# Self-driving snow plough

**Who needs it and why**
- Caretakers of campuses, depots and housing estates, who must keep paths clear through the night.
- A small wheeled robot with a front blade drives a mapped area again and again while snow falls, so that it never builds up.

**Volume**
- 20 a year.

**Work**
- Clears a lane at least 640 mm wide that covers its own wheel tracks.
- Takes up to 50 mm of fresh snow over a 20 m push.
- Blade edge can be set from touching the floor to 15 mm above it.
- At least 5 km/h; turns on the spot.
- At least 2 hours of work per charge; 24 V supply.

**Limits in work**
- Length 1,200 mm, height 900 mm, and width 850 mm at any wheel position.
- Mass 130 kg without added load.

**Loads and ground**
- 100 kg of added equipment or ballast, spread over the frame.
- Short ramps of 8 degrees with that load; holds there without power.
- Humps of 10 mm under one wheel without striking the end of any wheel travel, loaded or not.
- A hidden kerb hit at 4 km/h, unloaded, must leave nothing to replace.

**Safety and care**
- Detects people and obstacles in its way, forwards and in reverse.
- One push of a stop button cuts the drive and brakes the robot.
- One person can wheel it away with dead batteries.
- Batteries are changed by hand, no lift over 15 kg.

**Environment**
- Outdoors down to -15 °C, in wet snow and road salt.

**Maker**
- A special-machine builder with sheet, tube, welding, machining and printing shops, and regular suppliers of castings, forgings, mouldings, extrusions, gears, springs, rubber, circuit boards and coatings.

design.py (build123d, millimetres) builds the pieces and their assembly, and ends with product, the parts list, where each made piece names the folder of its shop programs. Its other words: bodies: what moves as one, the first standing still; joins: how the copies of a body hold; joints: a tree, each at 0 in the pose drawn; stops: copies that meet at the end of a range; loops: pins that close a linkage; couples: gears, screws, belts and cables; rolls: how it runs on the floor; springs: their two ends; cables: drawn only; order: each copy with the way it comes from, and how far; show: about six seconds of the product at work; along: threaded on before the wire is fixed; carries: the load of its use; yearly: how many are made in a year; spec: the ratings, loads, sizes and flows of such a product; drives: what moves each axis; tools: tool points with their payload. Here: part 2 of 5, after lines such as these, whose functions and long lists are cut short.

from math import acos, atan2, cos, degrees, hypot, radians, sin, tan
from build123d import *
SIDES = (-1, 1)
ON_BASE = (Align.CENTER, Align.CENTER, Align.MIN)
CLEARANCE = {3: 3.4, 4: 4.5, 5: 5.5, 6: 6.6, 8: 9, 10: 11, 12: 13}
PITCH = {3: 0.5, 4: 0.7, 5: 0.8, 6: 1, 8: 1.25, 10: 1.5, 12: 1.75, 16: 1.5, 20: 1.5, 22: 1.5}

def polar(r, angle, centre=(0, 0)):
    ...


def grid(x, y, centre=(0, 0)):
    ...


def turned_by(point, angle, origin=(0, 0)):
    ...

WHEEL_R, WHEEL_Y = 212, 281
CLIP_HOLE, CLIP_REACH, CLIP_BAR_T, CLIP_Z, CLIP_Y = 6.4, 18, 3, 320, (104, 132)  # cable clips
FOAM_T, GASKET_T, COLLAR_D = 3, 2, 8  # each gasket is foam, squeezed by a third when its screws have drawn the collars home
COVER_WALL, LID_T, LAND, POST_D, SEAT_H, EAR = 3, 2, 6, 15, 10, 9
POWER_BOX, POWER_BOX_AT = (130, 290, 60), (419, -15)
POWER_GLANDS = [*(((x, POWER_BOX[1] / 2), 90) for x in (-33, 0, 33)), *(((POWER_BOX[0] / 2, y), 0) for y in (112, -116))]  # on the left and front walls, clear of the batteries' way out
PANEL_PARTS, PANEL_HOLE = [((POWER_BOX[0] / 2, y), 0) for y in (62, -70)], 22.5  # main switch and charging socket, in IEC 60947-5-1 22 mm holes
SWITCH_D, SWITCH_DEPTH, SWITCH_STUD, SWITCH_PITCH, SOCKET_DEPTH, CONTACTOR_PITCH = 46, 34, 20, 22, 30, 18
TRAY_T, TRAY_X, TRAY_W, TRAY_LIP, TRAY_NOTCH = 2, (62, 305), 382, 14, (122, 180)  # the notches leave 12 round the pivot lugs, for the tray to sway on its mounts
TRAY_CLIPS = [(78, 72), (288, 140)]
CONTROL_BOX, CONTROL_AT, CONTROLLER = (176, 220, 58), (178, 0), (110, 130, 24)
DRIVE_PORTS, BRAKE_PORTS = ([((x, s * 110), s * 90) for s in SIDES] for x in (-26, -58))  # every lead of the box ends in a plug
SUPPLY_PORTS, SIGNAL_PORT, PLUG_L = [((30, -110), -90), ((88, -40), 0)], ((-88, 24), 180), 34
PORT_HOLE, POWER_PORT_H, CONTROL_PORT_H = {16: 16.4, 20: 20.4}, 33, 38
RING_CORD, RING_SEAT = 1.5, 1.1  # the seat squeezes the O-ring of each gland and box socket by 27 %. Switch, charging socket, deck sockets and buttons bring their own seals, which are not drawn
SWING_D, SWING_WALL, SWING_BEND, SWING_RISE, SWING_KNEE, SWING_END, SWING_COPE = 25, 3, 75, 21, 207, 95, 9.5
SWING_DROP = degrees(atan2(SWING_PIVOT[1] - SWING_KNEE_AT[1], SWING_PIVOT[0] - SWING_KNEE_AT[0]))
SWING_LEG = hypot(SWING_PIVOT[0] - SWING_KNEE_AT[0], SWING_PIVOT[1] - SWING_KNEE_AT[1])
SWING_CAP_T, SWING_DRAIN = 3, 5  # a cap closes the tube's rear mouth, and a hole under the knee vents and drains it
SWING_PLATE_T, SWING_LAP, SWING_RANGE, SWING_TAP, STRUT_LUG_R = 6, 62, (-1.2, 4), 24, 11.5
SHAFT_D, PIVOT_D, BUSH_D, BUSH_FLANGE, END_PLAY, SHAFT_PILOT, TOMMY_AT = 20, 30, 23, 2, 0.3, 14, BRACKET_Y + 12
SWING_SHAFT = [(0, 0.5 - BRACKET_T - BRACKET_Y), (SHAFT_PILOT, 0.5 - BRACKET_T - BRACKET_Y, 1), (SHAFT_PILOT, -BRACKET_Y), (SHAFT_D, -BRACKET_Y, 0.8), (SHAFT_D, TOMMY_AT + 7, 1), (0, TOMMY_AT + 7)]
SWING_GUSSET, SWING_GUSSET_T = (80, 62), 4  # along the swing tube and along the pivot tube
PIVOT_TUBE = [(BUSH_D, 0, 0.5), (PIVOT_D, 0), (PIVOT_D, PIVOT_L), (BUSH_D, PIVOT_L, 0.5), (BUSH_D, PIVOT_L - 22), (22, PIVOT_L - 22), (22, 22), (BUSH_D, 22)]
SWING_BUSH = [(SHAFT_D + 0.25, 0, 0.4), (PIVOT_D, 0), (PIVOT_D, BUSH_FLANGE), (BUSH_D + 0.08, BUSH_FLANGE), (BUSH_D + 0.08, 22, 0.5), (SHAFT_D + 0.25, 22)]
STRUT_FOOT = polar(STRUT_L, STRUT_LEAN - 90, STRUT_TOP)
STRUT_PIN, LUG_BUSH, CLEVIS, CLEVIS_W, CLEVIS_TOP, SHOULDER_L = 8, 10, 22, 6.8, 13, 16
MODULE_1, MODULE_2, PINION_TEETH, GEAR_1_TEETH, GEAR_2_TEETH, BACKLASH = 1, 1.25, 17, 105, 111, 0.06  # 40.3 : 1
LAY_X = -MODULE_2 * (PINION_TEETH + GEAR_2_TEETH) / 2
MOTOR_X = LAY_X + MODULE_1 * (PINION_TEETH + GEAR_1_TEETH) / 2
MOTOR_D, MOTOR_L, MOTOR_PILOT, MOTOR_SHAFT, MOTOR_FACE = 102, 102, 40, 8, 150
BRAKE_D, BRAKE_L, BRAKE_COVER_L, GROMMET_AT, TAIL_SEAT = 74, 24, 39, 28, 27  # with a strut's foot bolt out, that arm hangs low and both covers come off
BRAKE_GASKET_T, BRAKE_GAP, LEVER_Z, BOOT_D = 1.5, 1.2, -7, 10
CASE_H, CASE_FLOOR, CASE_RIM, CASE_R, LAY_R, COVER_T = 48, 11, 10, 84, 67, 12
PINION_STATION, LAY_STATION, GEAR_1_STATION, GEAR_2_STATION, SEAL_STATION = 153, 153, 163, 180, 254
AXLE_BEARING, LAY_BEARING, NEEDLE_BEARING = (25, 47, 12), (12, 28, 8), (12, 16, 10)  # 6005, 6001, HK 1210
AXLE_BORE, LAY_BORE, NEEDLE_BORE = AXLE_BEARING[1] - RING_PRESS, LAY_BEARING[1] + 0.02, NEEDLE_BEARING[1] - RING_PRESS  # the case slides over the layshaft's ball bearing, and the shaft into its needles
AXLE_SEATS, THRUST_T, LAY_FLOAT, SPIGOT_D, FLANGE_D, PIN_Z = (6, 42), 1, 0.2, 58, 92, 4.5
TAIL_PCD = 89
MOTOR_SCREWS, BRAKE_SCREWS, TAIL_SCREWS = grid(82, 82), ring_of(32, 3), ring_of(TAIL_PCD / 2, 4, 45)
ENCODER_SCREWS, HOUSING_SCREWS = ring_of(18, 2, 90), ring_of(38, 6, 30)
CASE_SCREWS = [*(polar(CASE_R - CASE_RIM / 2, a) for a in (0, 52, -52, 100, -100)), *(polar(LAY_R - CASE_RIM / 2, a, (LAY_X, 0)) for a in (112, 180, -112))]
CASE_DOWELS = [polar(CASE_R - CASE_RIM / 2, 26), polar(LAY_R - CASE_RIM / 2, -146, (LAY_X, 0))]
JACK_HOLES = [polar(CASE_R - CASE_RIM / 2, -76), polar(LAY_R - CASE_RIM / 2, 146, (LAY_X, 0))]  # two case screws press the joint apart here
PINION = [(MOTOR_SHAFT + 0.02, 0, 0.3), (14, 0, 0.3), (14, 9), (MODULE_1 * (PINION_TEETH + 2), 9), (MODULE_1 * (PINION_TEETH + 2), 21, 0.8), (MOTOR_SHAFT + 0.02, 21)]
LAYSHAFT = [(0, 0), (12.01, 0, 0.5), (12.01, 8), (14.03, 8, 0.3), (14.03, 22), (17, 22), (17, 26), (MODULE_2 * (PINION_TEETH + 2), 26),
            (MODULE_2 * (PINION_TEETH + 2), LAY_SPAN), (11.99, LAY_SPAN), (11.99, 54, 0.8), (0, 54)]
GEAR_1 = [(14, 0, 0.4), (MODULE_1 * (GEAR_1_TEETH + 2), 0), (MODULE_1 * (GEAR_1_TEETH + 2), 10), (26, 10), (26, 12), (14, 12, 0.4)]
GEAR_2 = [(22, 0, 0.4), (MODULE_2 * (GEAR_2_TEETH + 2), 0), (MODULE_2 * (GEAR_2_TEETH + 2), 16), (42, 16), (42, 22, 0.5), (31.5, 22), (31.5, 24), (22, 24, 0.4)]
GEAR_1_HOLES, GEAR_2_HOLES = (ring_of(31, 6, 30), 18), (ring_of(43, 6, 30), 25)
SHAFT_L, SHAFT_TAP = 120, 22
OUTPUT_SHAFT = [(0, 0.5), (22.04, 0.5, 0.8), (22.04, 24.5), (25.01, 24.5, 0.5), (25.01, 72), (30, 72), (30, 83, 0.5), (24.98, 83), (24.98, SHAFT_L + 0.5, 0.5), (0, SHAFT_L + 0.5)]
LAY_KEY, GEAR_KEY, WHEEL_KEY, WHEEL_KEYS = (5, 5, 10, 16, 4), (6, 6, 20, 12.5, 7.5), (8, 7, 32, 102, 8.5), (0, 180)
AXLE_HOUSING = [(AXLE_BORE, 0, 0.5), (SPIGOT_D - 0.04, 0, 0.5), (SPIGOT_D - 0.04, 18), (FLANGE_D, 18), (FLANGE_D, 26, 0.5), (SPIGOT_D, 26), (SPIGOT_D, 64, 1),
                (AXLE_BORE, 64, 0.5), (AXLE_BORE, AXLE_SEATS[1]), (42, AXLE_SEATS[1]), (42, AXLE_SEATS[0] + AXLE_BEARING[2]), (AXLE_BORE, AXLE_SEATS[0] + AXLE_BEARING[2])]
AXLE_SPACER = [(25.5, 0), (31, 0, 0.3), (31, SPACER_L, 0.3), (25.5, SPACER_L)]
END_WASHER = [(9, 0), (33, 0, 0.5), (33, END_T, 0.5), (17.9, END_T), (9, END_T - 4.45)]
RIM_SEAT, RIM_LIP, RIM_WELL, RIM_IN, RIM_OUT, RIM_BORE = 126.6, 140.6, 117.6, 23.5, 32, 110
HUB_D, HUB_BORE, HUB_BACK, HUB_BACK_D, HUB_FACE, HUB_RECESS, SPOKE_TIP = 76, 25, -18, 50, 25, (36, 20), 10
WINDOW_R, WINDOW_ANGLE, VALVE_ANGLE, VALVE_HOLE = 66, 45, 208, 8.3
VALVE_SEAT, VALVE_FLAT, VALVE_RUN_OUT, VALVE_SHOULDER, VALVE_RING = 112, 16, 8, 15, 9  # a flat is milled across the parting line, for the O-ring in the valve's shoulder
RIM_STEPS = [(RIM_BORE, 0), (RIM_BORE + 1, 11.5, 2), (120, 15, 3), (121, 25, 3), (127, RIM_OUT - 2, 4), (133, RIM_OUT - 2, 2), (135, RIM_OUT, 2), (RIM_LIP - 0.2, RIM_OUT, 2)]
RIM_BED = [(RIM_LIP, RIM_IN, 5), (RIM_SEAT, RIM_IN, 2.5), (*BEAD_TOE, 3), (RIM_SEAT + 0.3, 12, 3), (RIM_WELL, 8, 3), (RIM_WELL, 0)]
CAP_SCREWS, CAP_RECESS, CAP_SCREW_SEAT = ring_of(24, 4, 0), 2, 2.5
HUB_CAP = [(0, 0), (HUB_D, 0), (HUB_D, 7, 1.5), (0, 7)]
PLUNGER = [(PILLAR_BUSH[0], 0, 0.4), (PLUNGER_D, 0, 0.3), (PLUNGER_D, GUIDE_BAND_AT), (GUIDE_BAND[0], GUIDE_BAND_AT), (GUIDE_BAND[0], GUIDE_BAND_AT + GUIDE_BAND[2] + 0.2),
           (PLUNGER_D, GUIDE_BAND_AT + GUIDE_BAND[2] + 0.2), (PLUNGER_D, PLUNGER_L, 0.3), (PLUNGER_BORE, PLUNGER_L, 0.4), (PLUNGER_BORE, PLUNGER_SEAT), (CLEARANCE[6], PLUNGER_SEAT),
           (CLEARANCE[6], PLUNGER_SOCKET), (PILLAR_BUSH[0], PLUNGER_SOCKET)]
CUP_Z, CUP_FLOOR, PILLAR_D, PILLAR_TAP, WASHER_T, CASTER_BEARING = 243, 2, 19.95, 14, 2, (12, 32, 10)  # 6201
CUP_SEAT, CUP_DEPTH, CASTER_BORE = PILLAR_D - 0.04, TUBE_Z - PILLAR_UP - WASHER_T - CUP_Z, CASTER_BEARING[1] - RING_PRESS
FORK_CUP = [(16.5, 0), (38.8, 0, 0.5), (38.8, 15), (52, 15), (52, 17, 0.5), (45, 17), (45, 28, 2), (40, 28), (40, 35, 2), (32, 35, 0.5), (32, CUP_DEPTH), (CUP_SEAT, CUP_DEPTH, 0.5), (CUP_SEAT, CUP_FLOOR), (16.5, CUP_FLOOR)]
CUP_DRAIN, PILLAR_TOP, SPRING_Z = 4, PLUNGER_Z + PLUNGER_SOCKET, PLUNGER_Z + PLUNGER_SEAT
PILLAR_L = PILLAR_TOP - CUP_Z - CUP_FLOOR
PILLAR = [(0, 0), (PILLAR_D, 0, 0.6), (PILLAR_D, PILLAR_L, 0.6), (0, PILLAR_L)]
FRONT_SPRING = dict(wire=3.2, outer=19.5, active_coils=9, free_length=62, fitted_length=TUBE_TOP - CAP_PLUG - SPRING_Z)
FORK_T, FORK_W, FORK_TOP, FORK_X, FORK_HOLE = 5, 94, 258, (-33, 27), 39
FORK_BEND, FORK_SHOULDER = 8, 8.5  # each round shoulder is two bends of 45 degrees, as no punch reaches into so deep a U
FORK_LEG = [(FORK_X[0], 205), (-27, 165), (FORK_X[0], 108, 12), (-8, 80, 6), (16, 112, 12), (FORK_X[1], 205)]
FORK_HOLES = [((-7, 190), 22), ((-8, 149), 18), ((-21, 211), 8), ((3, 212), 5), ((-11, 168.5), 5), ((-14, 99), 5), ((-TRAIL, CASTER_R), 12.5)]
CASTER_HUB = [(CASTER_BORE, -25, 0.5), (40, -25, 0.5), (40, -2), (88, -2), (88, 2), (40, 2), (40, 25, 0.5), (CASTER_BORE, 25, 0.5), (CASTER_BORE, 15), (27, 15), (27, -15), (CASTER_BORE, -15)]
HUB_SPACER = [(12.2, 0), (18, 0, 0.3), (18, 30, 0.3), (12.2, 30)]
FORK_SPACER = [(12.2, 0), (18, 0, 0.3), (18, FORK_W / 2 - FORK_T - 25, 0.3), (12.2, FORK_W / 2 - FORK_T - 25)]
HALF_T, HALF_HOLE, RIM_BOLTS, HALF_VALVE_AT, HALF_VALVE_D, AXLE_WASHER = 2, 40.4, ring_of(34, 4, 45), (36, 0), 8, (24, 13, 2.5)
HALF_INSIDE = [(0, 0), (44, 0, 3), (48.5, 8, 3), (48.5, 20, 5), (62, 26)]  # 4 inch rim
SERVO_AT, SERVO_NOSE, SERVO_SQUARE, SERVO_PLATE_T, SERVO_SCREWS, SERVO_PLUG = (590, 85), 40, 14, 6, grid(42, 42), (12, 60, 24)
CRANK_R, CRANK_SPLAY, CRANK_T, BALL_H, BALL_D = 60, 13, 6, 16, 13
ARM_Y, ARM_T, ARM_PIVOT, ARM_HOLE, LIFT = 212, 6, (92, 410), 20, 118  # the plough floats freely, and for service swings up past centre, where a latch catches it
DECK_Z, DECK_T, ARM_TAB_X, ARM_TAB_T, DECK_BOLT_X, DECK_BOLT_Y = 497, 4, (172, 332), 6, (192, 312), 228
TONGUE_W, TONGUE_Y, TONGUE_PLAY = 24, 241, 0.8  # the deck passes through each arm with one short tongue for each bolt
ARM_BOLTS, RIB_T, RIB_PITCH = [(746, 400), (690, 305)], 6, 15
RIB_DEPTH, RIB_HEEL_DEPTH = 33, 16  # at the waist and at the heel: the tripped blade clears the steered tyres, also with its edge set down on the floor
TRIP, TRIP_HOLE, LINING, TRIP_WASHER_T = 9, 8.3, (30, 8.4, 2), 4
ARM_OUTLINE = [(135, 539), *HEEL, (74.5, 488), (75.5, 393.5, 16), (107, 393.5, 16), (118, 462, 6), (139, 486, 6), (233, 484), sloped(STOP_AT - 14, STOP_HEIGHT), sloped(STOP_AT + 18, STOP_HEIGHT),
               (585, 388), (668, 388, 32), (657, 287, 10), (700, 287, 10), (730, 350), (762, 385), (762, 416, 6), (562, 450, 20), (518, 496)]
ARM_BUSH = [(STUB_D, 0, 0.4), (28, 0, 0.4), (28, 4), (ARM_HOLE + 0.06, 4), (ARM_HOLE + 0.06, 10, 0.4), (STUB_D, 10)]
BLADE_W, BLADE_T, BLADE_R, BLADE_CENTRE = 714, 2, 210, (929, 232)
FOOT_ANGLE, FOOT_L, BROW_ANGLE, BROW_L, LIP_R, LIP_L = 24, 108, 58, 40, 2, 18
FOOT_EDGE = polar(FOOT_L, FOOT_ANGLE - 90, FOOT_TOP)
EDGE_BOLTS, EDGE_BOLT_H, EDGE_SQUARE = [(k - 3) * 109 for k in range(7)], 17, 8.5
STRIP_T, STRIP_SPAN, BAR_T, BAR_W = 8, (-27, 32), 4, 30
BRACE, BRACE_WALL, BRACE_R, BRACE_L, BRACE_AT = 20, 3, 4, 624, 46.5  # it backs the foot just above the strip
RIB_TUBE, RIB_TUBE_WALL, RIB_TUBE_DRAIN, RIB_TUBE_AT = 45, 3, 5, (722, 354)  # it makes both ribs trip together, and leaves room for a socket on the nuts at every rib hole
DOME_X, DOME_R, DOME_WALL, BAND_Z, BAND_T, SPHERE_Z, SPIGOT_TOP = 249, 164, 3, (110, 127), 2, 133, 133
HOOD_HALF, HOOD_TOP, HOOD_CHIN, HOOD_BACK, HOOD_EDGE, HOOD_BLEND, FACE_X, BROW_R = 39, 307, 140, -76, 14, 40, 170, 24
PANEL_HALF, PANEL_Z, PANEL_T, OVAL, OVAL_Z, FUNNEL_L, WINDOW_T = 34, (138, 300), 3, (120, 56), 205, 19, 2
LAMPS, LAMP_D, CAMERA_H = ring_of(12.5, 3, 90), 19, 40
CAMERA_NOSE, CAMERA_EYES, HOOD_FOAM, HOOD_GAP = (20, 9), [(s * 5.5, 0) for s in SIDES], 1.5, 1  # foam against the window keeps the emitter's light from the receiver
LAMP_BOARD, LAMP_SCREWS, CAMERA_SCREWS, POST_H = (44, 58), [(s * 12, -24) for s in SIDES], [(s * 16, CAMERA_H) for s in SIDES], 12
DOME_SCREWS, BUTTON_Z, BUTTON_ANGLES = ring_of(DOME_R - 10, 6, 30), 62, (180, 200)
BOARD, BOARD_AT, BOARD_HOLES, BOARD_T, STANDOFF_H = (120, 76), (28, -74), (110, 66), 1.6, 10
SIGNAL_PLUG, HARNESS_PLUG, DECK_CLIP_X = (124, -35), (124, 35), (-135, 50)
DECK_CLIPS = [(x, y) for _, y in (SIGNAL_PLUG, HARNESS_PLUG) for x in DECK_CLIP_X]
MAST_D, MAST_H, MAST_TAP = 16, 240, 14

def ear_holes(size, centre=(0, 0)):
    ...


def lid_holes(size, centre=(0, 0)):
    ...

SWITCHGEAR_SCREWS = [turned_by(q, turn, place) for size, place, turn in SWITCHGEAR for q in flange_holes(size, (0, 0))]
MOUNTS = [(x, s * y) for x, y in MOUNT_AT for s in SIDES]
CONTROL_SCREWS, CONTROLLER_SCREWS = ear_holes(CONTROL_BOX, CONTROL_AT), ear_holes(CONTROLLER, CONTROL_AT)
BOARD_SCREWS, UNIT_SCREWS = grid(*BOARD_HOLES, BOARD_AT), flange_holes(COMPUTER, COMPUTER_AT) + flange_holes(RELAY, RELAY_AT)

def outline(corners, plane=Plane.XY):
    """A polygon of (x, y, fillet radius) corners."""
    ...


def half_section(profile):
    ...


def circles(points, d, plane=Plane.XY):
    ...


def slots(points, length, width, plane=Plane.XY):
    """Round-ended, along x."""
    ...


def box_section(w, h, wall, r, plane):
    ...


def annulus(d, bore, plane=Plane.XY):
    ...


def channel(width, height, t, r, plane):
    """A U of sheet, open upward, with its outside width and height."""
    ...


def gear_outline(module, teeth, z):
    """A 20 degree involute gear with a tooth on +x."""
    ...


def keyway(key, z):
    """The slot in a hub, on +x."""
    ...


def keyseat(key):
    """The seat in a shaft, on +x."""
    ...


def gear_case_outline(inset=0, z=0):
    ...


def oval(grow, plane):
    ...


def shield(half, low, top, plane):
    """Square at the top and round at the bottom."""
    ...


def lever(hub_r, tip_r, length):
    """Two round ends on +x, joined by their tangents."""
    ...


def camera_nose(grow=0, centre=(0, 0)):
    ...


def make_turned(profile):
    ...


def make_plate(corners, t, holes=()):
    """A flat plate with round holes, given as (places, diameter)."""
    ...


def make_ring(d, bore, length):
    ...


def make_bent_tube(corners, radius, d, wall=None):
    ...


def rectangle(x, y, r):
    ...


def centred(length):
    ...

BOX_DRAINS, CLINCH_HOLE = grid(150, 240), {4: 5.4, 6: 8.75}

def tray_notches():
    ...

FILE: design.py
def make_tray():
    with BuildPart() as p:
        extrude(channel(TRAY_X[1] - TRAY_X[0], TRAY_LIP, TRAY_T, TRAY_T, Plane((sum(TRAY_X) / 2, 0, TRAY_T), x_dir=(1, 0, 0), z_dir=(0, 1, 0))), TRAY_W / 2, both=True)
        for notch in tray_notches():
            extrude(notch, TRAY_LIP, both=True, mode=Mode.SUBTRACT)
        extrude(circles(MOUNTS, CLEARANCE[6]), TRAY_T, mode=Mode.SUBTRACT)
        extrude(circles(CONTROL_SCREWS, CLINCH_HOLE[4]), TRAY_T, mode=Mode.SUBTRACT)
        extrude(circles(TRAY_CLIPS, CLIP_HOLE), TRAY_T, mode=Mode.SUBTRACT)
    return p.part


def port_plane(port, height):
    (x, y), angle = port
    return Plane((x, y, height), x_dir=(0, 0, 1), z_dir=(*polar(1, angle), 0))


def box_outline(size, inset=0, z=0):
    return outline(rectangle(centred(size[0] - 2 * inset), centred(size[1] - 2 * inset), (POST_D + 1) / 2 - inset), Plane.XY.offset(z))


def make_tub(size, seats, port_h, ports):
    """A closed floor and walls with a land for the gasket. Lid posts and seats are blind, and take inserts; the ears lie outside."""
    height = size[2]
    with BuildPart() as p:
        extrude(box_outline(size), height)
        for x, y in ear_holes(size):
            extrude(outline(rectangle((x - 6, x + 6), (y - 12, y + 6) if y > 0 else (y - 6, y + 12), 2)), 4)
        extrude(circles(ear_holes(size), CLEARANCE[4]), 4, mode=Mode.SUBTRACT)
        extrude(box_outline(size, COVER_WALL, COVER_WALL), height - 2 * COVER_WALL, mode=Mode.SUBTRACT)
        extrude(box_outline(size, LAND, height), -COVER_WALL, mode=Mode.SUBTRACT)
        extrude(circles(lid_holes(size), POST_D), height)
        for places, d, top in (lid_holes(size), COLLAR_D, height + GASKET_T), (seats, 11, SEAT_H):
            extrude(circles(places, d), top)
            extrude(circles(places, 5, Plane.XY.offset(top)), -8.7, mode=Mode.SUBTRACT)
        for places, d, depth in ports:
            for place in places:
                extrude(circles([(0, 0)], d, port_plane(place, port_h)), -depth, mode=Mode.SUBTRACT)
    return p.part


def sealed_ports(places, d):
    """The hole for a thread of this size, and the seat of its O-ring."""
    return [(places, PORT_HOLE[d], COVER_WALL), (places, d + 4, RING_SEAT)]


def make_power_box():
    return make_tub(POWER_BOX, SWITCHGEAR_SCREWS, POWER_PORT_H, [*sealed_ports(POWER_GLANDS, 16), (PANEL_PARTS, PANEL_HOLE, COVER_WALL)])


def make_controller_box():
    return make_tub(CONTROL_BOX, ear_holes(CONTROLLER), CONTROL_PORT_H, sealed_ports(DRIVE_PORTS + SUPPLY_PORTS, 20) + sealed_ports([*BRAKE_PORTS, SIGNAL_PORT], 16))


def make_lid(size):
    with BuildPart() as p:
        extrude(box_outline(size), LID_T)
        extrude(circles(lid_holes(size), CLEARANCE[4]), LID_T, mode=Mode.SUBTRACT)
    return p.part


def make_lid_gasket(size):
    with BuildPart() as p:
        extrude(box_outline(size) - box_outline(size, LAND), FOAM_T)
        extrude(circles(lid_holes(size), POST_D), FOAM_T)
        extrude(circles(lid_holes(size), COLLAR_D + 0.6), FOAM_T, mode=Mode.SUBTRACT)
    return p.part


def make_power_lid():
    return make_lid(POWER_BOX)


def make_controller_lid():
    return make_lid(CONTROL_BOX)


def make_power_gasket():
    return make_lid_gasket(POWER_BOX)


def make_controller_gasket():
    return make_lid_gasket(CONTROL_BOX)


# ======== Rear suspension
SWING_PATH = [(*polar(SWING_COPE, 180 + SWING_DROP), 0), (*polar(SWING_LEG, 180 + SWING_DROP), 0),
              (*polar(SWING_KNEE - SWING_END - SWING_CAP_T, 180 - SWING_RISE, polar(SWING_LEG, 180 + SWING_DROP)), 0)]
KNEE_CENTRE = turned_by((SWING_BEND * tan(radians(SWING_DROP + SWING_RISE) / 2), SWING_BEND), SWING_DROP, SWING_PATH[1])
KNEE_BOTTOM = (KNEE_CENTRE[0], KNEE_CENTRE[1] - SWING_BEND - SWING_D / 2, 0)
STRUT_LUG = turned_by((STRUT_FOOT[0], STRUT_FOOT[1] - WHEEL_R), SWING_RISE)


def make_swing_tube():
    with BuildPart() as p:
        add(make_bent_tube(SWING_PATH, SWING_BEND, SWING_D, SWING_WALL))
        extrude(circles([(0, 0)], PIVOT_D + 0.1), SWING_D, both=True, mode=Mode.SUBTRACT)
        extrude(circles([(0, 0)], SWING_DRAIN, Plane(KNEE_BOTTOM, z_dir=(0, 1, 0))), 2 * SWING_WALL, both=True, mode=Mode.SUBTRACT)
    return p.part


def make_swing_cap():
    """Smaller than the tube, to leave a corner for its weld."""
    with BuildPart() as p:
        Cylinder(SWING_D / 2 - 1, SWING_CAP_T, align=ON_BASE)
    return p.part


def make_swing_plate():
    half, end, (x, y) = SWING_D / 2 + 0.05, SWING_END + SWING_LAP, STRUT_LUG
    with BuildPart() as p:
        extrude(outline([(8, -47), (end, -half - 8, 3), (end, -half), (SWING_END, -half), (SWING_END, half), (end, half), (end, half + 8, 3),
                         (x + 15, half + 10), polar(STRUT_LUG_R, 15, STRUT_LUG), polar(STRUT_LUG_R, 150, STRUT_LUG), (x - 22, half + 12, 8), (70, 30), (8, 47)]), SWING_PLATE_T)
        extrude(circles([(0, 0)], FLANGE_D + 4) + circles([STRUT_LUG], 2 * STRUT_LUG_R), SWING_PLATE_T)
        for places, d in ([(0, 0)], SPIGOT_D + 0.4), ([turned_by(q, SWING_RISE) for q in HOUSING_SCREWS], CLEARANCE[6]), ([STRUT_LUG], LUG_BUSH):
            extrude(circles(places, d), SWING_PLATE_T, mode=Mode.SUBTRACT)
    return p.part


def make_swing_gusset():
    """X runs along the swing tube from the pivot's axis, y along the pivot tube from the swing tube's. Its corner clears the main weld."""
    x, y, (length, width) = PIVOT_D / 2, SWING_D / 2, SWING_GUSSET
    return make_plate([(x, y + 7), (x + 7, y), (length, y), (length, y + 5), (x + 5, width), (x, width)], SWING_GUSSET_T)


def make_pivot_tube():
    return make_turned(PIVOT_TUBE)


def make_swing_bush():
    return make_turned(SWING_BUSH)


def tapped_hole(d, depth, plane):
    """The half section of a blind tapped hole that goes into the plane: thread, run-out and drill point."""
    core, drilled = (d - PITCH[d]) / 2, depth + 4 * PITCH[d]
    return outline([(0, 0), (d / 2, 0), (d / 2, -depth), (core, -depth), (core, -drilled), (0, -drilled - 0.6 * core)], plane * Plane.XZ)


def end_plane(z, way):
    return Plane((0, 0, z), z_dir=(0, 0, way))


def make_swing_shaft():
    """A tommy bar in its left end holds it while the bolt is tightened."""
    with BuildPart() as p:
        revolve(half_section(SWING_SHAFT), Axis.Z)
        revolve(tapped_hole(10, SWING_TAP, end_plane(SWING_SHAFT[0][1], -1)), Axis.Z, mode=Mode.SUBTRACT)
        extrude(circles([(0, TOMMY_AT)], 6, Plane.YZ), SHAFT_D, both=True, mode=Mode.SUBTRACT)
    return p.part


# ======== Drives
MOTOR_SCREWS_IN_CASE = [(MOTOR_X + x, y) for x, y in MOTOR_SCREWS]
LAY_SEAT = LAY_STATION - MOTOR_FACE
DOWEL_D, DOWEL_L, DOWEL_DEPTH, RELIEF_D, RELIEF = 5, 20, 10, 22, 0.7  # the dowels lead the case before its bearing seat does


def make_gear_case():
    with BuildPart() as p:
        extrude(gear_case_outline(), CASE_H)
        extrude(gear_case_outline(CASE_RIM, CASE_FLOOR), CASE_H, mode=Mode.SUBTRACT)
        for places, d, floor in [([(MOTOR_X, 0)], MOTOR_PILOT, 0), ([(LAY_X, 0)], LAY_BORE, LAY_SEAT), ([(LAY_X, 0)], RELIEF_D, LAY_SEAT - RELIEF),
                                 (MOTOR_SCREWS_IN_CASE, 6, 0), (CASE_SCREWS, CLEARANCE[5], 0), (CASE_DOWELS, DOWEL_D - 0.02, CASE_H - DOWEL_DEPTH)]:
            extrude(circles(places, d, Plane.XY.offset(floor)), CASE_H, mode=Mode.SUBTRACT)
    return p.part


def make_gear_cover():
    with BuildPart() as p:
        extrude(gear_case_outline(), COVER_T)
        for places, d, depth in [([(0, 0)], SPIGOT_D, COVER_T), ([(LAY_X, 0)], NEEDLE_BORE, NEEDLE_BEARING[2]),
                                 (HOUSING_SCREWS, 6, COVER_T), (CASE_SCREWS + JACK_HOLES, 5, COVER_T), (CASE_DOWELS, DOWEL_D + 0.03, COVER_T)]:
            extrude(circles(places, d), depth, mode=Mode.SUBTRACT)
    return p.part


def make_axle_housing():
    with BuildPart() as p:
        revolve(half_section(AXLE_HOUSING), Axis.Z)
        extrude(circles(HOUSING_SCREWS, CLEARANCE[6]), 30, mode=Mode.SUBTRACT)
    return p.part


def make_motor_pinion():
    with BuildPart() as p:
        extrude(gear_outline(MODULE_1, PINION_TEETH, PINION[3][1]), PINION[4][1] - PINION[3][1])
        revolve(half_section([(d + 0.02 * (d > 14), *rest) for d, *rest in PINION]), Axis.Z, mode=Mode.INTERSECT)
        revolve(half_section(PINION[:3] + [(PINION[0][0], PINION[2][1])]), Axis.Z)
        extrude(circles([(0, PIN_Z)], 3, Plane.XZ), 10, both=True, mode=Mode.SUBTRACT)
    return p.part


def make_layshaft():
    with BuildPart() as p:
        revolve(half_section(LAYSHAFT[:7] + LAYSHAFT[9:]), Axis.Z)
        extrude(gear_outline(MODULE_2, PINION_TEETH, LAYSHAFT[7][1]), LAYSHAFT[8][1] - LAYSHAFT[7][1])
        extrude(keyseat(LAY_KEY), 4, mode=Mode.SUBTRACT)
    return p.part


def make_gear(blank, module, teeth, key, holes):
    with BuildPart() as p:
        hub, (_, width) = blank[3][0], blank[2]
        extrude(gear_outline(module, teeth, 0) - circles([(0, 0)], hub) - circles(*holes), width)
        revolve(half_section([blank[0], (hub, 0), *blank[4:]]), Axis.Z)
        extrude(keyway(key, 0), blank[-1][1], mode=Mode.SUBTRACT)
    return p.part


def make_lay_gear():
    return make_gear(GEAR_1, MODULE_1, GEAR_1_TEETH, LAY_KEY, GEAR_1_HOLES)


def make_output_gear():
    return make_gear(GEAR_2, MODULE_2, GEAR_2_TEETH, GEAR_KEY, GEAR_2_HOLES)


def make_output_shaft():
    with BuildPart() as p:
        revolve(half_section(OUTPUT_SHAFT), Axis.Z)
        for (_, z), way in (OUTPUT_SHAFT[0], -1), (OUTPUT_SHAFT[-1], 1):
            revolve(tapped_hole(8, SHAFT_TAP, end_plane(z, way)), Axis.Z, mode=Mode.SUBTRACT)
        extrude(keyseat(GEAR_KEY), GEAR_KEY[1], mode=Mode.SUBTRACT)
        for angle in WHEEL_KEYS:
            extrude(keyseat(WHEEL_KEY).rotate(Axis.Z, angle), WHEEL_KEY[1], mode=Mode.SUBTRACT)
    return p.part


def make_axle_spacer():
    return make_turned(AXLE_SPACER)


def make_end_washer():
    return make_turned(END_WASHER)


def make_brake_cover():
    """A cup over brake and encoder, open at z = 0, with a notch for the release lever's boot and a hole for the lead's grommet."""
    with BuildPart() as p:
        Cylinder(MOTOR_D / 2, BRAKE_COVER_L, align=(Align.CENTER, Align.CENTER, Align.MAX))
        fillet(p.edges().group_by(Axis.Z)[0], 2)
        extrude(circles([(0, 0)], MOTOR_D - 2 * COVER_WALL), COVER_WALL - BRAKE_COVER_L, mode=Mode.SUBTRACT)
        with BuildSketch():
            with PolarLocations(TAIL_PCD / 2 + 0.5, len(TAIL_SCREWS), 45):
                RectangleRounded(10, 11, 2)
        extrude(amount=COVER_WALL - BRAKE_COVER_L)
        extrude(circles(TAIL_SCREWS, CLEARANCE[4]), -BRAKE_COVER_L, mode=Mode.SUBTRACT)
        extrude(circles(TAIL_SCREWS, 8, Plane.XY.offset(-TAIL_SEAT)), -BRAKE_COVER_L, mode=Mode.SUBTRACT)
        extrude(shield(BOOT_D / 2, LEVER_Z + BRAKE_GAP - BOOT_D / 2, 1, Plane.YZ), -MOTOR_D, mode=Mode.SUBTRACT)
        extrude(circles([(0, -GROMMET_AT)], 10, Plane.YZ), MOTOR_D, mode=Mode.SUBTRACT)
    return p.part


def make_brake_gasket():
    with BuildPart() as p:
        extrude(annulus(MOTOR_D, BRAKE_D + 4), BRAKE_GASKET_T)
        extrude(circles(TAIL_SCREWS, CLEARANCE[4]), BRAKE_GASKET_T, mode=Mode.SUBTRACT)
    return p.part


# ======== Rear wheels
def both_halves(points):
    return points + [(r, -z, *corner) for r, z, *corner in points[-2:0:-1]]


def spoke_star():
    """Three spokes with hollow flanks, the first on +x."""
    reach = RIM_BORE + 4
    with BuildSketch() as s:
        with BuildLine():
            for a in 60, 180, 300:
                ThreePointArc(polar(reach, a - WINDOW_ANGLE), polar(WINDOW_R, a), polar(reach, a + WINDOW_ANGLE))
                RadiusArc(polar(reach, a + WINDOW_ANGLE), polar(reach, a + 120 - WINDOW_ANGLE), -reach)
        make_face()
    return s.sketch


def make_spokes():
    with BuildPart() as p:
        extrude(spoke_star(), HUB_FACE + 1, taper=5)
        revolve(outline([(0, 0), (RIM_WELL, 0), (RIM_WELL, SPOKE_TIP - 2), (HUB_D / 2, HUB_FACE - 1), (0, HUB_FACE - 1)], Plane.XZ), Axis.Z, mode=Mode.INTERSECT)
        fillet([e for e in p.edges() if e.center().Z > SPOKE_TIP and e.length > 100 and e.geom_type != GeomType.CIRCLE], 8)
    return p.part


def make_wheel_casting(bed=RIM_BED, stock=0):
    """Rim, spokes and hub, with so much stock on the hub's two faces."""
    with BuildPart() as p:
        revolve(outline(both_halves(RIM_STEPS + bed), Plane.XZ), Axis.Z)
        add(make_spokes())
        revolve(outline([(0, HUB_BACK - stock), (HUB_BACK_D / 2, HUB_BACK - stock), (HUB_BACK_D / 2 + 3, -4, 6), (HUB_D / 2 + 1, 0), (HUB_D / 2, HUB_FACE + stock), (0, HUB_FACE + stock)], Plane.XZ), Axis.Z)
    return p.part


def valve_plane():
    return Plane((*polar(RIM_WELL, VALVE_ANGLE), 0), x_dir=(0, 0, 1), z_dir=(*polar(-1, VALVE_ANGLE), 0))


def make_rear_wheel():
    with BuildPart() as p:
        add(make_wheel_casting())
        extrude(circles([(0, 0)], HUB_BORE), RIM_OUT, both=True, mode=Mode.SUBTRACT)
        for angle in WHEEL_KEYS:
            extrude(keyway(WHEEL_KEY, HUB_BACK).rotate(Axis.Z, angle), 2 * RIM_OUT, mode=Mode.SUBTRACT)
        extrude(circles([(0, 0)], HUB_RECESS[0], Plane.XY.offset(HUB_RECESS[1])), RIM_OUT, mode=Mode.SUBTRACT)
        for place in CAP_SCREWS:
            revolve(tapped_hole(4, 10, Plane((*place, HUB_FACE))), Axis((*place, 0), (0, 0, 1)), mode=Mode.SUBTRACT)
        extrude(slots([(0, VALVE_SEAT - VALVE_RUN_OUT)], VALVE_FLAT + 2 * VALVE_RUN_OUT, 2 * VALVE_RUN_OUT).rotate(Axis.Z, VALVE_ANGLE - 90), RIM_OUT, both=True, mode=Mode.SUBTRACT)
        extrude(circles([(0, 0)], VALVE_HOLE, valve_plane()), 10, both=True, mode=Mode.SUBTRACT)
    return p.part


def make_hub_cap():
    with BuildPart() as p:
        revolve(half_section(HUB_CAP), Axis.Z)
        extrude(circles([(0, 0)], HUB_RECESS[0]), CAP_RECESS, mode=Mode.SUBTRACT)
        extrude(circles(CAP_SCREWS, CLEARANCE[4]), 7, mode=Mode.SUBTRACT)
        extrude(circles(CAP_SCREWS, 8, Plane.XY.offset(CAP_SCREW_SEAT)), 7, mode=Mode.SUBTRACT)
    return p.part


# ======== Front wheels and steering
FORK_OUTLINE = [(FORK_X[0], FORK_TOP), *FORK_LEG, (FORK_X[1], FORK_TOP)]


def make_fork():
    """In place under the swivel axis."""
    def face(out):
        y, z, shoulder = FORK_W / 2 - FORK_T + out, FORK_TOP - FORK_T + out, FORK_SHOULDER + out * (1 - tan(radians(22.5)))
        half = [(y, 0), (y, z - shoulder, FORK_BEND + out), (y - shoulder, z, FORK_BEND + out)]
        return half + [(-a, *rest) for a, *rest in half[::-1]]

    with BuildPart() as p:
        extrude(outline(face(FORK_T), Plane.YZ) - outline(face(0), Plane.YZ), 50, both=True)
        extrude(outline(FORK_OUTLINE, Plane.XZ), FORK_W, both=True, mode=Mode.INTERSECT)
        for place, d in FORK_HOLES:
            extrude(circles([place], d, Plane.XZ), FORK_W, both=True, mode=Mode.SUBTRACT)
        extrude(circles([(0, 0)], FORK_HOLE), FORK_TOP, mode=Mode.SUBTRACT)
    return p.part


def make_fork_cup():
    """The pillar is pressed into its floor, and its wall stands round the head tube."""
    with BuildPart() as p:
        revolve(half_section(FORK_CUP), Axis.Z)
        extrude(circles([(0, CUP_DEPTH + WASHER_T + 1)], CUP_DRAIN, Plane.YZ), -FORK_W, mode=Mode.SUBTRACT)
    return p.part


def make_steering_arm():
    """About the swivel axis; it butts against the front of the fork's crown."""
    tip = polar(CRANK_R, CRANK_SPLAY)
    with BuildPart() as p:
        extrude(outline([(FORK_X[1], -18), polar(11, -50, tip), polar(11, 100, tip), (FORK_X[1], 28)]) + circles([tip], 22), FORK_T)
        extrude(circles([tip], 8.2), FORK_T, mode=Mode.SUBTRACT)
    return p.part


def make_crank():
    with BuildPart() as p:
        extrude(lever(17, 11, CRANK_R), CRANK_T)
        extrude(outline(rectangle(centred(SERVO_SQUARE + 0.2), centred(SERVO_SQUARE + 0.2), 1)), CRANK_T, mode=Mode.SUBTRACT)
        extrude(circles([(CRANK_R, 0)], 8.2), CRANK_T, mode=Mode.SUBTRACT)
    return p.part


def make_bump_washer():
    return make_ring(31, 20.2, WASHER_T)


def make_pillar():
    with BuildPart() as p:
        revolve(half_section(PILLAR), Axis.Z)
        revolve(tapped_hole(6, PILLAR_TAP, end_plane(PILLAR_L, 1)), Axis.Z, mode=Mode.SUBTRACT)
    return p.part


def make_plunger():
    return make_turned(PLUNGER)


def make_front_spring():
    return make_ring(FRONT_SPRING["outer"], FRONT_SPRING["outer"] - 2 * FRONT_SPRING["wire"], FRONT_SPRING["fitted_length"])


def make_caster_hub():
    with BuildPart() as p:
        revolve(half_section(CASTER_HUB), Axis.Z)
        extrude(circles(RIM_BOLTS, CLEARANCE[8]), 5, both=True, mode=Mode.SUBTRACT)
    return p.part


def rim_half_line():
    """The face that lies on the spinning mandrel."""
    with BuildLine(Plane.XZ) as line:
        FilletPolyline(*[c[:2] for c in HALF_INSIDE], radius=[c[2] for c in HALF_INSIDE[1:-1]])
    return line.wire()

def make_rim_half():
    with BuildPart() as p:
        revolve(Face(rim_half_line().offset_2d(HALF_T, side=Side.LEFT)), Axis.Z)
        for places, d in ([(0, 0)], HALF_HOLE), (RIM_BOLTS, CLEARANCE[8]), ([HALF_VALVE_AT], HALF_VALVE_D):
            extrude(circles(places, d), -HALF_T, mode=Mode.SUBTRACT)
    return p.part


def make_hub_spacer():
    return make_turned(HUB_SPACER)


def make_fork_spacer():
    return make_turned(FORK_SPACER)


# ======== Arms, deck and blade
FOOT = Plane((FOOT_EDGE[0], 0, FOOT_EDGE[1]), x_dir=(0, 1, 0), z_dir=(cos(radians(FOOT_ANGLE)), 0, sin(radians(FOOT_ANGLE))))
DECK_BOLTS = [(x, s * DECK_BOLT_Y) for s in SIDES for x in DECK_BOLT_X]
RIB_HOLES = [(x, z + k * RIB_PITCH) for (x, z), steps in zip(ARM_BOLTS, (range(-1, 5), range(-1, 3))) for k in steps]
RIB_Y = ARM_Y - ARM_T / 2 - LINING[2] - RIB_T / 2


def trip_slot():
    """The way of the lower bolt about the upper one."""
    upper, lower = (Vector(q) for q in ARM_BOLTS)
    with BuildSketch() as s:
        with BuildLine(mode=Mode.PRIVATE) as arc:
            CenterArc(upper, (lower - upper).length, degrees(atan2((lower - upper).Y, (lower - upper).X)), -TRIP)
        SlotArc(arc.wire(), TRIP_HOLE)
    return s.sketch


def make_arm():
    slot_h = DECK_T + TONGUE_PLAY
    with BuildPart() as p:
        extrude(outline(ARM_OUTLINE), ARM_T)
        extrude(circles([ARM_PIVOT], ARM_HOLE), ARM_T, mode=Mode.SUBTRACT)
        extrude(circles(ARM_BOLTS[:1], TRIP_HOLE), ARM_T, mode=Mode.SUBTRACT)
        extrude(trip_slot(), ARM_T, mode=Mode.SUBTRACT)
        extrude(slots([(x, DECK_Z - slot_h / 2) for x in DECK_BOLT_X], TONGUE_W + TONGUE_PLAY + slot_h, slot_h), ARM_T, mode=Mode.SUBTRACT)
    return p.part


def make_arm_tab():
    root, (rear, front) = ARM_Y + ARM_T / 2 - DECK_BOLT_Y, centred(ARM_TAB_X[1] - ARM_TAB_X[0])
    holes = [(x - sum(ARM_TAB_X) / 2, 0) for x in DECK_BOLT_X]
    return make_plate([(rear, root), (front, root), (front, TONGUE_Y - DECK_BOLT_Y, 6), (rear, TONGUE_Y - DECK_BOLT_Y, 6)], ARM_TAB_T, [(holes, CLEARANCE[8])])


def make_trip_washer():
    return make_ring(LINING[0], TRIP_HOLE, TRIP_WASHER_T)


def make_arm_bush():
    return make_turned(ARM_BUSH)


DECK_TAPS = BOARD_SCREWS + UNIT_SCREWS


def make_deck():
    """About the dome's axis, with two tongues at each side that pass through the arm."""
    rear, front, shoulder = ARM_TAB_X[0] - DOME_X, ARM_TAB_X[1] - DOME_X, ARM_Y - ARM_T / 2 - 0.4
    with BuildPart() as p:
        extrude(circles([(0, 0)], 2 * DOME_R + 6), DECK_T)
        extrude(outline(rectangle((rear - 10, front + 10), centred(2 * shoulder), 3)), DECK_T)
        for x in DECK_BOLT_X:
            extrude(outline(rectangle([x - DOME_X + edge for edge in centred(TONGUE_W)], centred(2 * TONGUE_Y), 6)), DECK_T)
        for places, d in [([(x - DOME_X, y) for x, y in DECK_BOLTS], CLEARANCE[8]), (DOME_SCREWS, CLEARANCE[4]), ([(0, 0)], CLEARANCE[6]), (DECK_TAPS, 3),
                          ([SIGNAL_PLUG], PORT_HOLE[16]), ([HARNESS_PLUG], PORT_HOLE[20]), (DECK_CLIPS, CLIP_HOLE)]:
            extrude(circles(places, d), DECK_T, mode=Mode.SUBTRACT)
    return p.part


def blade_section():
    """Foot, rolled sweep, brow and upright lip."""
    def face(behind):
        r = BLADE_R + behind
        foot, brow = polar(r, 180 + FOOT_ANGLE, BLADE_CENTRE), polar(r, 180 - BROW_ANGLE, BLADE_CENTRE)
        fold = polar(BROW_L, 90 - BROW_ANGLE, brow)
        small = LIP_R + BLADE_T - behind
        pivot = polar(small, 180 - BROW_ANGLE, fold)
        return polar(FOOT_L, FOOT_ANGLE - 90, foot), foot, brow, fold, polar(small, 0, pivot), polar(LIP_L, 90, polar(small, 0, pivot)), r, small

    front, back = face(0), face(BLADE_T)
    with BuildSketch(Plane.XZ) as s:
        with BuildLine():
            for edge, foot, brow, fold, lip, top, r, small in front, back:
                Line(edge, foot)
                RadiusArc(foot, brow, r)
                Line(brow, fold)
                RadiusArc(fold, lip, -small)
                Line(lip, top)
            Line(front[0], back[0])
            Line(front[5], back[5])
        make_face()
    return s.sketch


def edge_squares(plane=Plane.XY):
    with BuildSketch(plane) as s:
        with Locations(*[(y, EDGE_BOLT_H) for y in EDGE_BOLTS]):
            Rectangle(EDGE_SQUARE, EDGE_SQUARE)
    return s.sketch


def make_blade_skin():
    with BuildPart() as p:
        extrude(blade_section(), BLADE_W / 2, both=True)
        extrude(edge_squares(FOOT), -BLADE_T, mode=Mode.SUBTRACT)
    return p.part


def make_blade_rib():
    """Its top is the lug that stands above the blade."""
    back, rear = BLADE_R + BLADE_T, (675, 280)
    knee = polar(back, 180 + FOOT_ANGLE, BLADE_CENTRE)
    toe, brow, waist = polar(FOOT_L - BRACE_AT - BRACE / 2, FOOT_ANGLE - 90, knee), polar(back, 125, BLADE_CENTRE), polar(back + RIB_DEPTH, 180, BLADE_CENTRE)
    heel = polar(back + RIB_HEEL_DEPTH, 180 + FOOT_ANGLE, BLADE_CENTRE)
    with BuildPart() as p:
        with BuildSketch() as s:
            with BuildLine():
                Polyline(heel, polar(BRACE - BRACE_R, 180 + FOOT_ANGLE, toe), toe, knee)
                RadiusArc(knee, brow, back)
                Polyline(brow, (brow[0], 465), (733, 475), (733, 425), (675, 352), rear)
                ThreePointArc(rear, waist, heel)
            make_face()
            fillet(s.vertices().filter_by_position(Axis.Y, 460, 480), 9)
        extrude(amount=RIB_T)
        extrude(circles(RIB_HOLES, CLEARANCE[8]), RIB_T, mode=Mode.SUBTRACT)
    return p.part


def make_blade_brace():
    with BuildPart() as p:
        extrude(box_section(BRACE, BRACE, BRACE_WALL, BRACE_R, Plane.XZ), BRACE_L / 2, both=True)
    return p.part


def make_rib_tube():
    """Welded between the ribs before they go on the skin. A hole underneath vents and drains it."""
    length = 2 * RIB_Y - RIB_T
    with BuildPart() as p:
        extrude(annulus(RIB_TUBE, RIB_TUBE - 2 * RIB_TUBE_WALL), length)
        extrude(circles([(0, length / 2)], RIB_TUBE_DRAIN, Plane.XZ), -RIB_TUBE, mode=Mode.SUBTRACT)
    return p.part


def make_cutting_strip():
    with BuildPart() as p:
        extrude(outline([c[:2] for c in rectangle(centred(BLADE_W), STRIP_SPAN, 0)]), STRIP_T)
        extrude(edge_squares(), STRIP_T, mode=Mode.SUBTRACT)
    return p.part


def make_backing_bar():
    return make_plate(rectangle(centred(BLADE_W - 10), (EDGE_BOLT_H - BAR_W / 2, EDGE_BOLT_H + BAR_W / 2), 3), BAR_T, [([(y, EDGE_BOLT_H) for y in EDGE_BOLTS], CLEARANCE[8])])


# ======== Dome
FACE = Plane((FACE_X - PANEL_T, 0, OVAL_Z), x_dir=(0, 1, 0), z_dir=(1, 0, 0))  # the back of the face panel, looking forward
BUTTONS = [Plane((*polar(DOME_R + 1, a), BUTTON_Z), x_dir=(0, 0, 1), z_dir=(*polar(1, a), 0)) for a in BUTTON_ANGLES]
LAMP_PLATE_T, BAND_R, BAND_ANGLE = 3, DOME_R - 0.4, 359.8


def make_dome_gasket():
    with BuildPart() as p:
        extrude(annulus(2 * DOME_R, 2 * DOME_R - 34), FOAM_T)
        extrude(circles(DOME_SCREWS, COLLAR_D + 0.6), FOAM_T, mode=Mode.SUBTRACT)
    return p.part


def make_dome_wall():
    """The band lies round its neck, and the cap sits on its spigot."""
    inner, neck, spigot = DOME_R - DOME_WALL, DOME_R - BAND_T - 0.5, DOME_R - DOME_WALL - 0.6
    with BuildPart() as p:
        revolve(outline([(DOME_R - 17, GASKET_T), (DOME_R, GASKET_T), (DOME_R, BAND_Z[0]), (neck, BAND_Z[0]), (neck, BAND_Z[1]), (spigot, BAND_Z[1]), (spigot, SPIGOT_TOP),
                         (inner - 3, SPIGOT_TOP), (inner - 3, BAND_Z[0] - 3), (inner, BAND_Z[0] - 8), (inner, GASKET_T + 4), (DOME_R - 17, GASKET_T + 4)], Plane.XZ), Axis.Z)
        extrude(circles(DOME_SCREWS, 12, Plane.XY.offset(GASKET_T)), 13)
        extrude(circles(DOME_SCREWS, COLLAR_D), GASKET_T)
        extrude(circles(DOME_SCREWS, 5), 10, mode=Mode.SUBTRACT)
        for button in BUTTONS:
            extrude(circles([(0, 0)], 42, button), -6)
            extrude(circles([(0, 0)], PANEL_HOLE, button), -6, mode=Mode.SUBTRACT)
    return p.part


def make_waist_band():
    with BuildPart() as p:
        revolve(outline([c[:2] for c in rectangle((BAND_R - BAND_T, BAND_R), BAND_Z, 0)], Plane.XZ), Axis.Z, BAND_ANGLE)
    return p.part


def face_profile(inset):
    """The side view of all that lies behind the face and its rounded brow."""
    return outline([(-200, BAND_Z[1] - bool(inset)), (FACE_X - inset, BAND_Z[1] - bool(inset)), (FACE_X - inset, HOOD_TOP + 0.5 - inset, BROW_R - inset),
                    (100, HOOD_TOP + 0.5 - inset), (100, HOOD_TOP + 5), (-200, HOOD_TOP + 5)], Plane.XZ)


def make_dome_body(inset):
    """A ball with the hood blended into it, so far under the outer skin."""
    r, half, reach = DOME_R - inset, HOOD_HALF - inset, FACE_X + 60
    with BuildPart() as p:
        extrude(outline([(HOOD_BACK + inset, -half, 30 - inset), (reach, -half), (reach, half), (HOOD_BACK + inset, half, 30 - inset)], Plane.XY.offset(200)), HOOD_TOP - inset - 200)
        fillet([e for e in p.edges().group_by(Axis.Z)[-1] if e.center().X < reach - 1], HOOD_EDGE - inset)
        extrude(shield(half, HOOD_CHIN + inset, 200, Plane.YZ.offset(60)), reach - 60)
        with Locations(Location((0, 0, SPHERE_Z), (0, -35, 180))):
            Sphere(r)
        seam = [e for e in p.edges() if abs((e @ 0.5 - Vector(0, 0, SPHERE_Z)).length - r) < 0.001 and e.length < 400]
        fillet(seam, HOOD_BLEND + inset)
        extrude(face_profile(inset), 200, both=True, mode=Mode.INTERSECT)
    return p.part


def make_face_layer(grow):
    """The hood's front skin, as large as the black panel."""
    with BuildPart() as p:
        extrude(face_profile(-grow), 50, both=True)
        extrude(face_profile(PANEL_T), 50, both=True, mode=Mode.SUBTRACT)
        extrude(shield(PANEL_HALF + grow, PANEL_Z[0] - grow, PANEL_Z[1] + grow, Plane.YZ.offset(FACE_X - 20)), 30, mode=Mode.INTERSECT)
    return p.part


def make_dome_cap():
    with BuildPart() as p:
        add(make_dome_body(0))
        revolve(outline([(DOME_R + 0.5, BAND_Z[1] - 0.5), (DOME_R + 20, BAND_Z[1] - 0.5), (DOME_R + 20, BAND_Z[1] + 20)], Plane.XZ), Axis.Z, mode=Mode.SUBTRACT)
        with BuildPart(mode=Mode.SUBTRACT):
            add(make_dome_body(DOME_WALL))
            extrude(face_profile(PANEL_T + DOME_WALL), 200, both=True, mode=Mode.INTERSECT)
        add(make_face_layer(0.5), mode=Mode.SUBTRACT)
        extrude(oval(2.8, FACE), -20, mode=Mode.SUBTRACT)
    return p.part


def make_face_panel():
    with BuildPart() as p:
        add(make_face_layer(0))
        extrude(oval(0.4, FACE), PANEL_T, mode=Mode.SUBTRACT)
    return p.part


def make_window():
    with BuildPart() as p:
        extrude(oval(0, Plane.XY), WINDOW_T)
    return p.part


def make_lamp_funnel():
    """Hangs behind the face panel; the window lies on its rim."""
    with BuildPart() as p:
        extrude(oval(2.2, Plane.XY), -FUNNEL_L)
        loft([oval(-4, Plane.XY.offset(-FUNNEL_L)), oval(-2, Plane.XY)], mode=Mode.SUBTRACT)
    return p.part


def make_lamp_plate():
    with BuildPart() as p:
        extrude(oval(2.2, Plane.XY), -LAMP_PLATE_T)
        extrude(circles(LAMP_SCREWS + CAMERA_SCREWS, 7), -POST_H)
        extrude(circles(LAMP_SCREWS + CAMERA_SCREWS, 2.2, Plane.XY.offset(-POST_H)), POST_H - 2, mode=Mode.SUBTRACT)
        extrude(circles(LAMPS, LAMP_D + 0.5), -LAMP_PLATE_T, mode=Mode.SUBTRACT)
        extrude(camera_nose(0.3, (0, CAMERA_H)), -LAMP_PLATE_T, mode=Mode.SUBTRACT)
    return p.part


def make_camera_gasket():
    with BuildPart() as p:
        extrude(camera_nose(1), HOOD_FOAM)
        extrude(circles(CAMERA_EYES, 7), HOOD_FOAM, mode=Mode.SUBTRACT)
    return p.part


def make_lamp_board():
    return make_plate(rectangle(centred(LAMP_BOARD[0]), (-LAMP_BOARD[1] / 2 - 2, LAMP_BOARD[1] / 2 - 2), 8), BOARD_T, [(LAMP_SCREWS, 3.2)])


def make_interface_board():
    return make_plate(rectangle(centred(BOARD[0]), centred(BOARD[1]), 3), BOARD_T, [(grid(*BOARD_HOLES), 3.2)])


def make_antenna_mast():
    with BuildPart() as p:
        Cylinder(MAST_D / 2, MAST_H, align=ON_BASE)
        for z, way in (0, -1), (MAST_H, 1):
            revolve(tapped_hole(6, MAST_TAP, end_plane(z, way)), Axis.Z, mode=Mode.SUBTRACT)
    return p.part


# ======== Bought parts
ACROSS_FLATS = {8: 13, 10: 16, 12: 18, 16: 22, 20: 26}


def hexagon(across_flats, z=0):
    with BuildSketch(Plane.XY.offset(z)) as s:
        RegularPolygon(across_flats / 2, 6, major_radius=False)
    return s.sketch


def make_socket_screw(d, length):
    head = {3: 5.5, 4: 7, 5: 8.5, 6: 10, 8: 13}[d]
    with BuildPart() as p:
        revolve(half_section([(0, -length), (d, -length, 0.4), (d, 0), (head, 0), (head, d, 0.3), (0, d)]), Axis.Z)
        extrude(hexagon(0.8 * d, d), -0.55 * d, mode=Mode.SUBTRACT)
    return p.part


def make_button_screw(length):
    return make_turned([(0, -length), (6, -length, 0.5), (6, 0), (10.5, 0), (10.5, 0.5), (9, 1.65), (4.2, 3.3), (0, 3.3)])


def make_countersunk_screw(d, length):
    return make_turned([(0, -length), (d, -length, 0.7), (d, -0.62 * d), (2.24 * d, 0), (0, 0)])


def make_tapping_screw(length):
    return make_turned([(0, -length), (0.6, -length), (2.9, 2.3 - length), (2.9, 0), (5.5, 0), (5.5, 2.4, 1), (0, 2.4)])


def make_bolt(d, length):
    with BuildPart() as p:
        revolve(half_section([(0, -length), (d, -length, 0.6), (d, 0), (0, 0)]), Axis.Z)
        extrude(hexagon(ACROSS_FLATS[d]), {8: 5.3, 10: 6.4, 12: 7.5}[d])
    return p.part


def make_coach_bolt():
    with BuildPart() as p:
        with BuildSketch(Plane.XZ):
            with BuildLine():
                Polyline((0, 4.4), (0, -25), (4, -25), (4, 0), (10, 0), (10, 0.6))
                TangentArc((0, 4.4), (10, 0.6), tangent=(1, 0))
            make_face()
        revolve(axis=Axis.Z)
        Box(8.1, 8.1, 5, align=(Align.CENTER, Align.CENTER, Align.MAX))
    return p.part


def make_nut(d, height, collar=0):
    with BuildPart() as p:
        extrude(hexagon(ACROSS_FLATS[d]), height)
        if collar:
            Cylinder(0.47 * ACROSS_FLATS[d], height + collar, align=ON_BASE)
        extrude(circles([(0, 0)], d), height + collar, mode=Mode.SUBTRACT)
    return p.part


def make_clinch_nut(d):
    body, height = {4: (7.9, 2), 6: (11, 4)}[d]
    return make_turned([(d, -0.9), (CLINCH_HOLE[d], -0.9), (CLINCH_HOLE[d], 0), (body, 0), (body, height), (d, height)])


def make_spring_pin(d, length):
    with BuildPart() as p:
        extrude(annulus(d, 0.6 * d), length / 2, both=True)
    return p.part


def make_grommet():
    return make_turned([(6, -6), (9, -6), (11.5, -COVER_WALL - 0.3), (10.3, -COVER_WALL - 0.3), (10.3, 0), (14, 0), (14, 2, 1), (6, 2)])


def make_lever_boot():
    """It fills the brake cover's notch and grips the release lever."""
    with BuildPart() as p:
        extrude(shield(BOOT_D / 2 + 0.2, LEVER_Z - BOOT_D / 2 - 0.2, -BRAKE_GAP, Plane.YZ.offset(1 + COVER_WALL - MOTOR_D / 2)), -COVER_WALL - 2)
        with Locations(Plane((-MOTOR_D / 2 - 1, 0, LEVER_Z), z_dir=(-1, 0, 0))):
            Cone(7, 3.5, 16, align=ON_BASE)
        extrude(circles([(0, LEVER_Z)], 5, Plane.YZ), -MOTOR_D, mode=Mode.SUBTRACT)
    return p.part


def make_plug(d):
    """A panel socket with its plug."""
    return make_turned([(0, -10), (d, -10), (d, 0), (d + 5, 0), (d + 5, 4), (d + 3, 4), (d + 3, PLUG_L - 8), (d - 6, PLUG_L), (0, PLUG_L)])


def make_angled_plug(d):
    """Its lead leaves along -x."""
    with BuildPart() as p:
        revolve(half_section([(0, -10), (d, -10), (d, 0), (d + 5, 0), (d + 5, 4), (d + 3, 4), (d + 3, CLIP_REACH + 10, 3), (0, CLIP_REACH + 10)]), Axis.Z)
        extrude(circles([(0, CLIP_REACH)], 13, Plane.YZ), -PLUG_L)
    return p.part


def make_cable_clip():
    """The cable runs along x."""
    with BuildPart() as p:
        revolve(half_section([(0, -7), (CLIP_HOLE + 0.08, -7, 1), (CLIP_HOLE + 0.08, 0), (14, 0), (14, 1.5), (6, 2.5), (6, CLIP_REACH - 5.2), (0, CLIP_REACH - 5.2)]), Axis.Z)
        extrude(annulus(12.4, 9.4, Plane.YZ.shift_origin((0, 0, CLIP_REACH))), 4, both=True)
    return p.part


def make_panel_unit(depth):
    return make_turned([(0, -depth), (20, -depth), (20, -16), (22, -16), (22, 0), (29, 0), (29, 7, 1), (0, 7)])


def make_main_switch():
    """It goes through the wall from inside, and has two M8 studs on its back."""
    with BuildPart() as p:
        revolve(half_section([(0, -SWITCH_DEPTH), (SWITCH_D, -SWITCH_DEPTH, 2), (SWITCH_D, 0), (22, 0), (22, 14, 1), (0, 14)]), Axis.Z)
        extrude(outline(rectangle(centred(20), centred(7), 3)), 32)
        extrude(circles([(0, s * SWITCH_PITCH / 2) for s in SIDES], 8), -SWITCH_DEPTH - SWITCH_STUD)
    return p.part
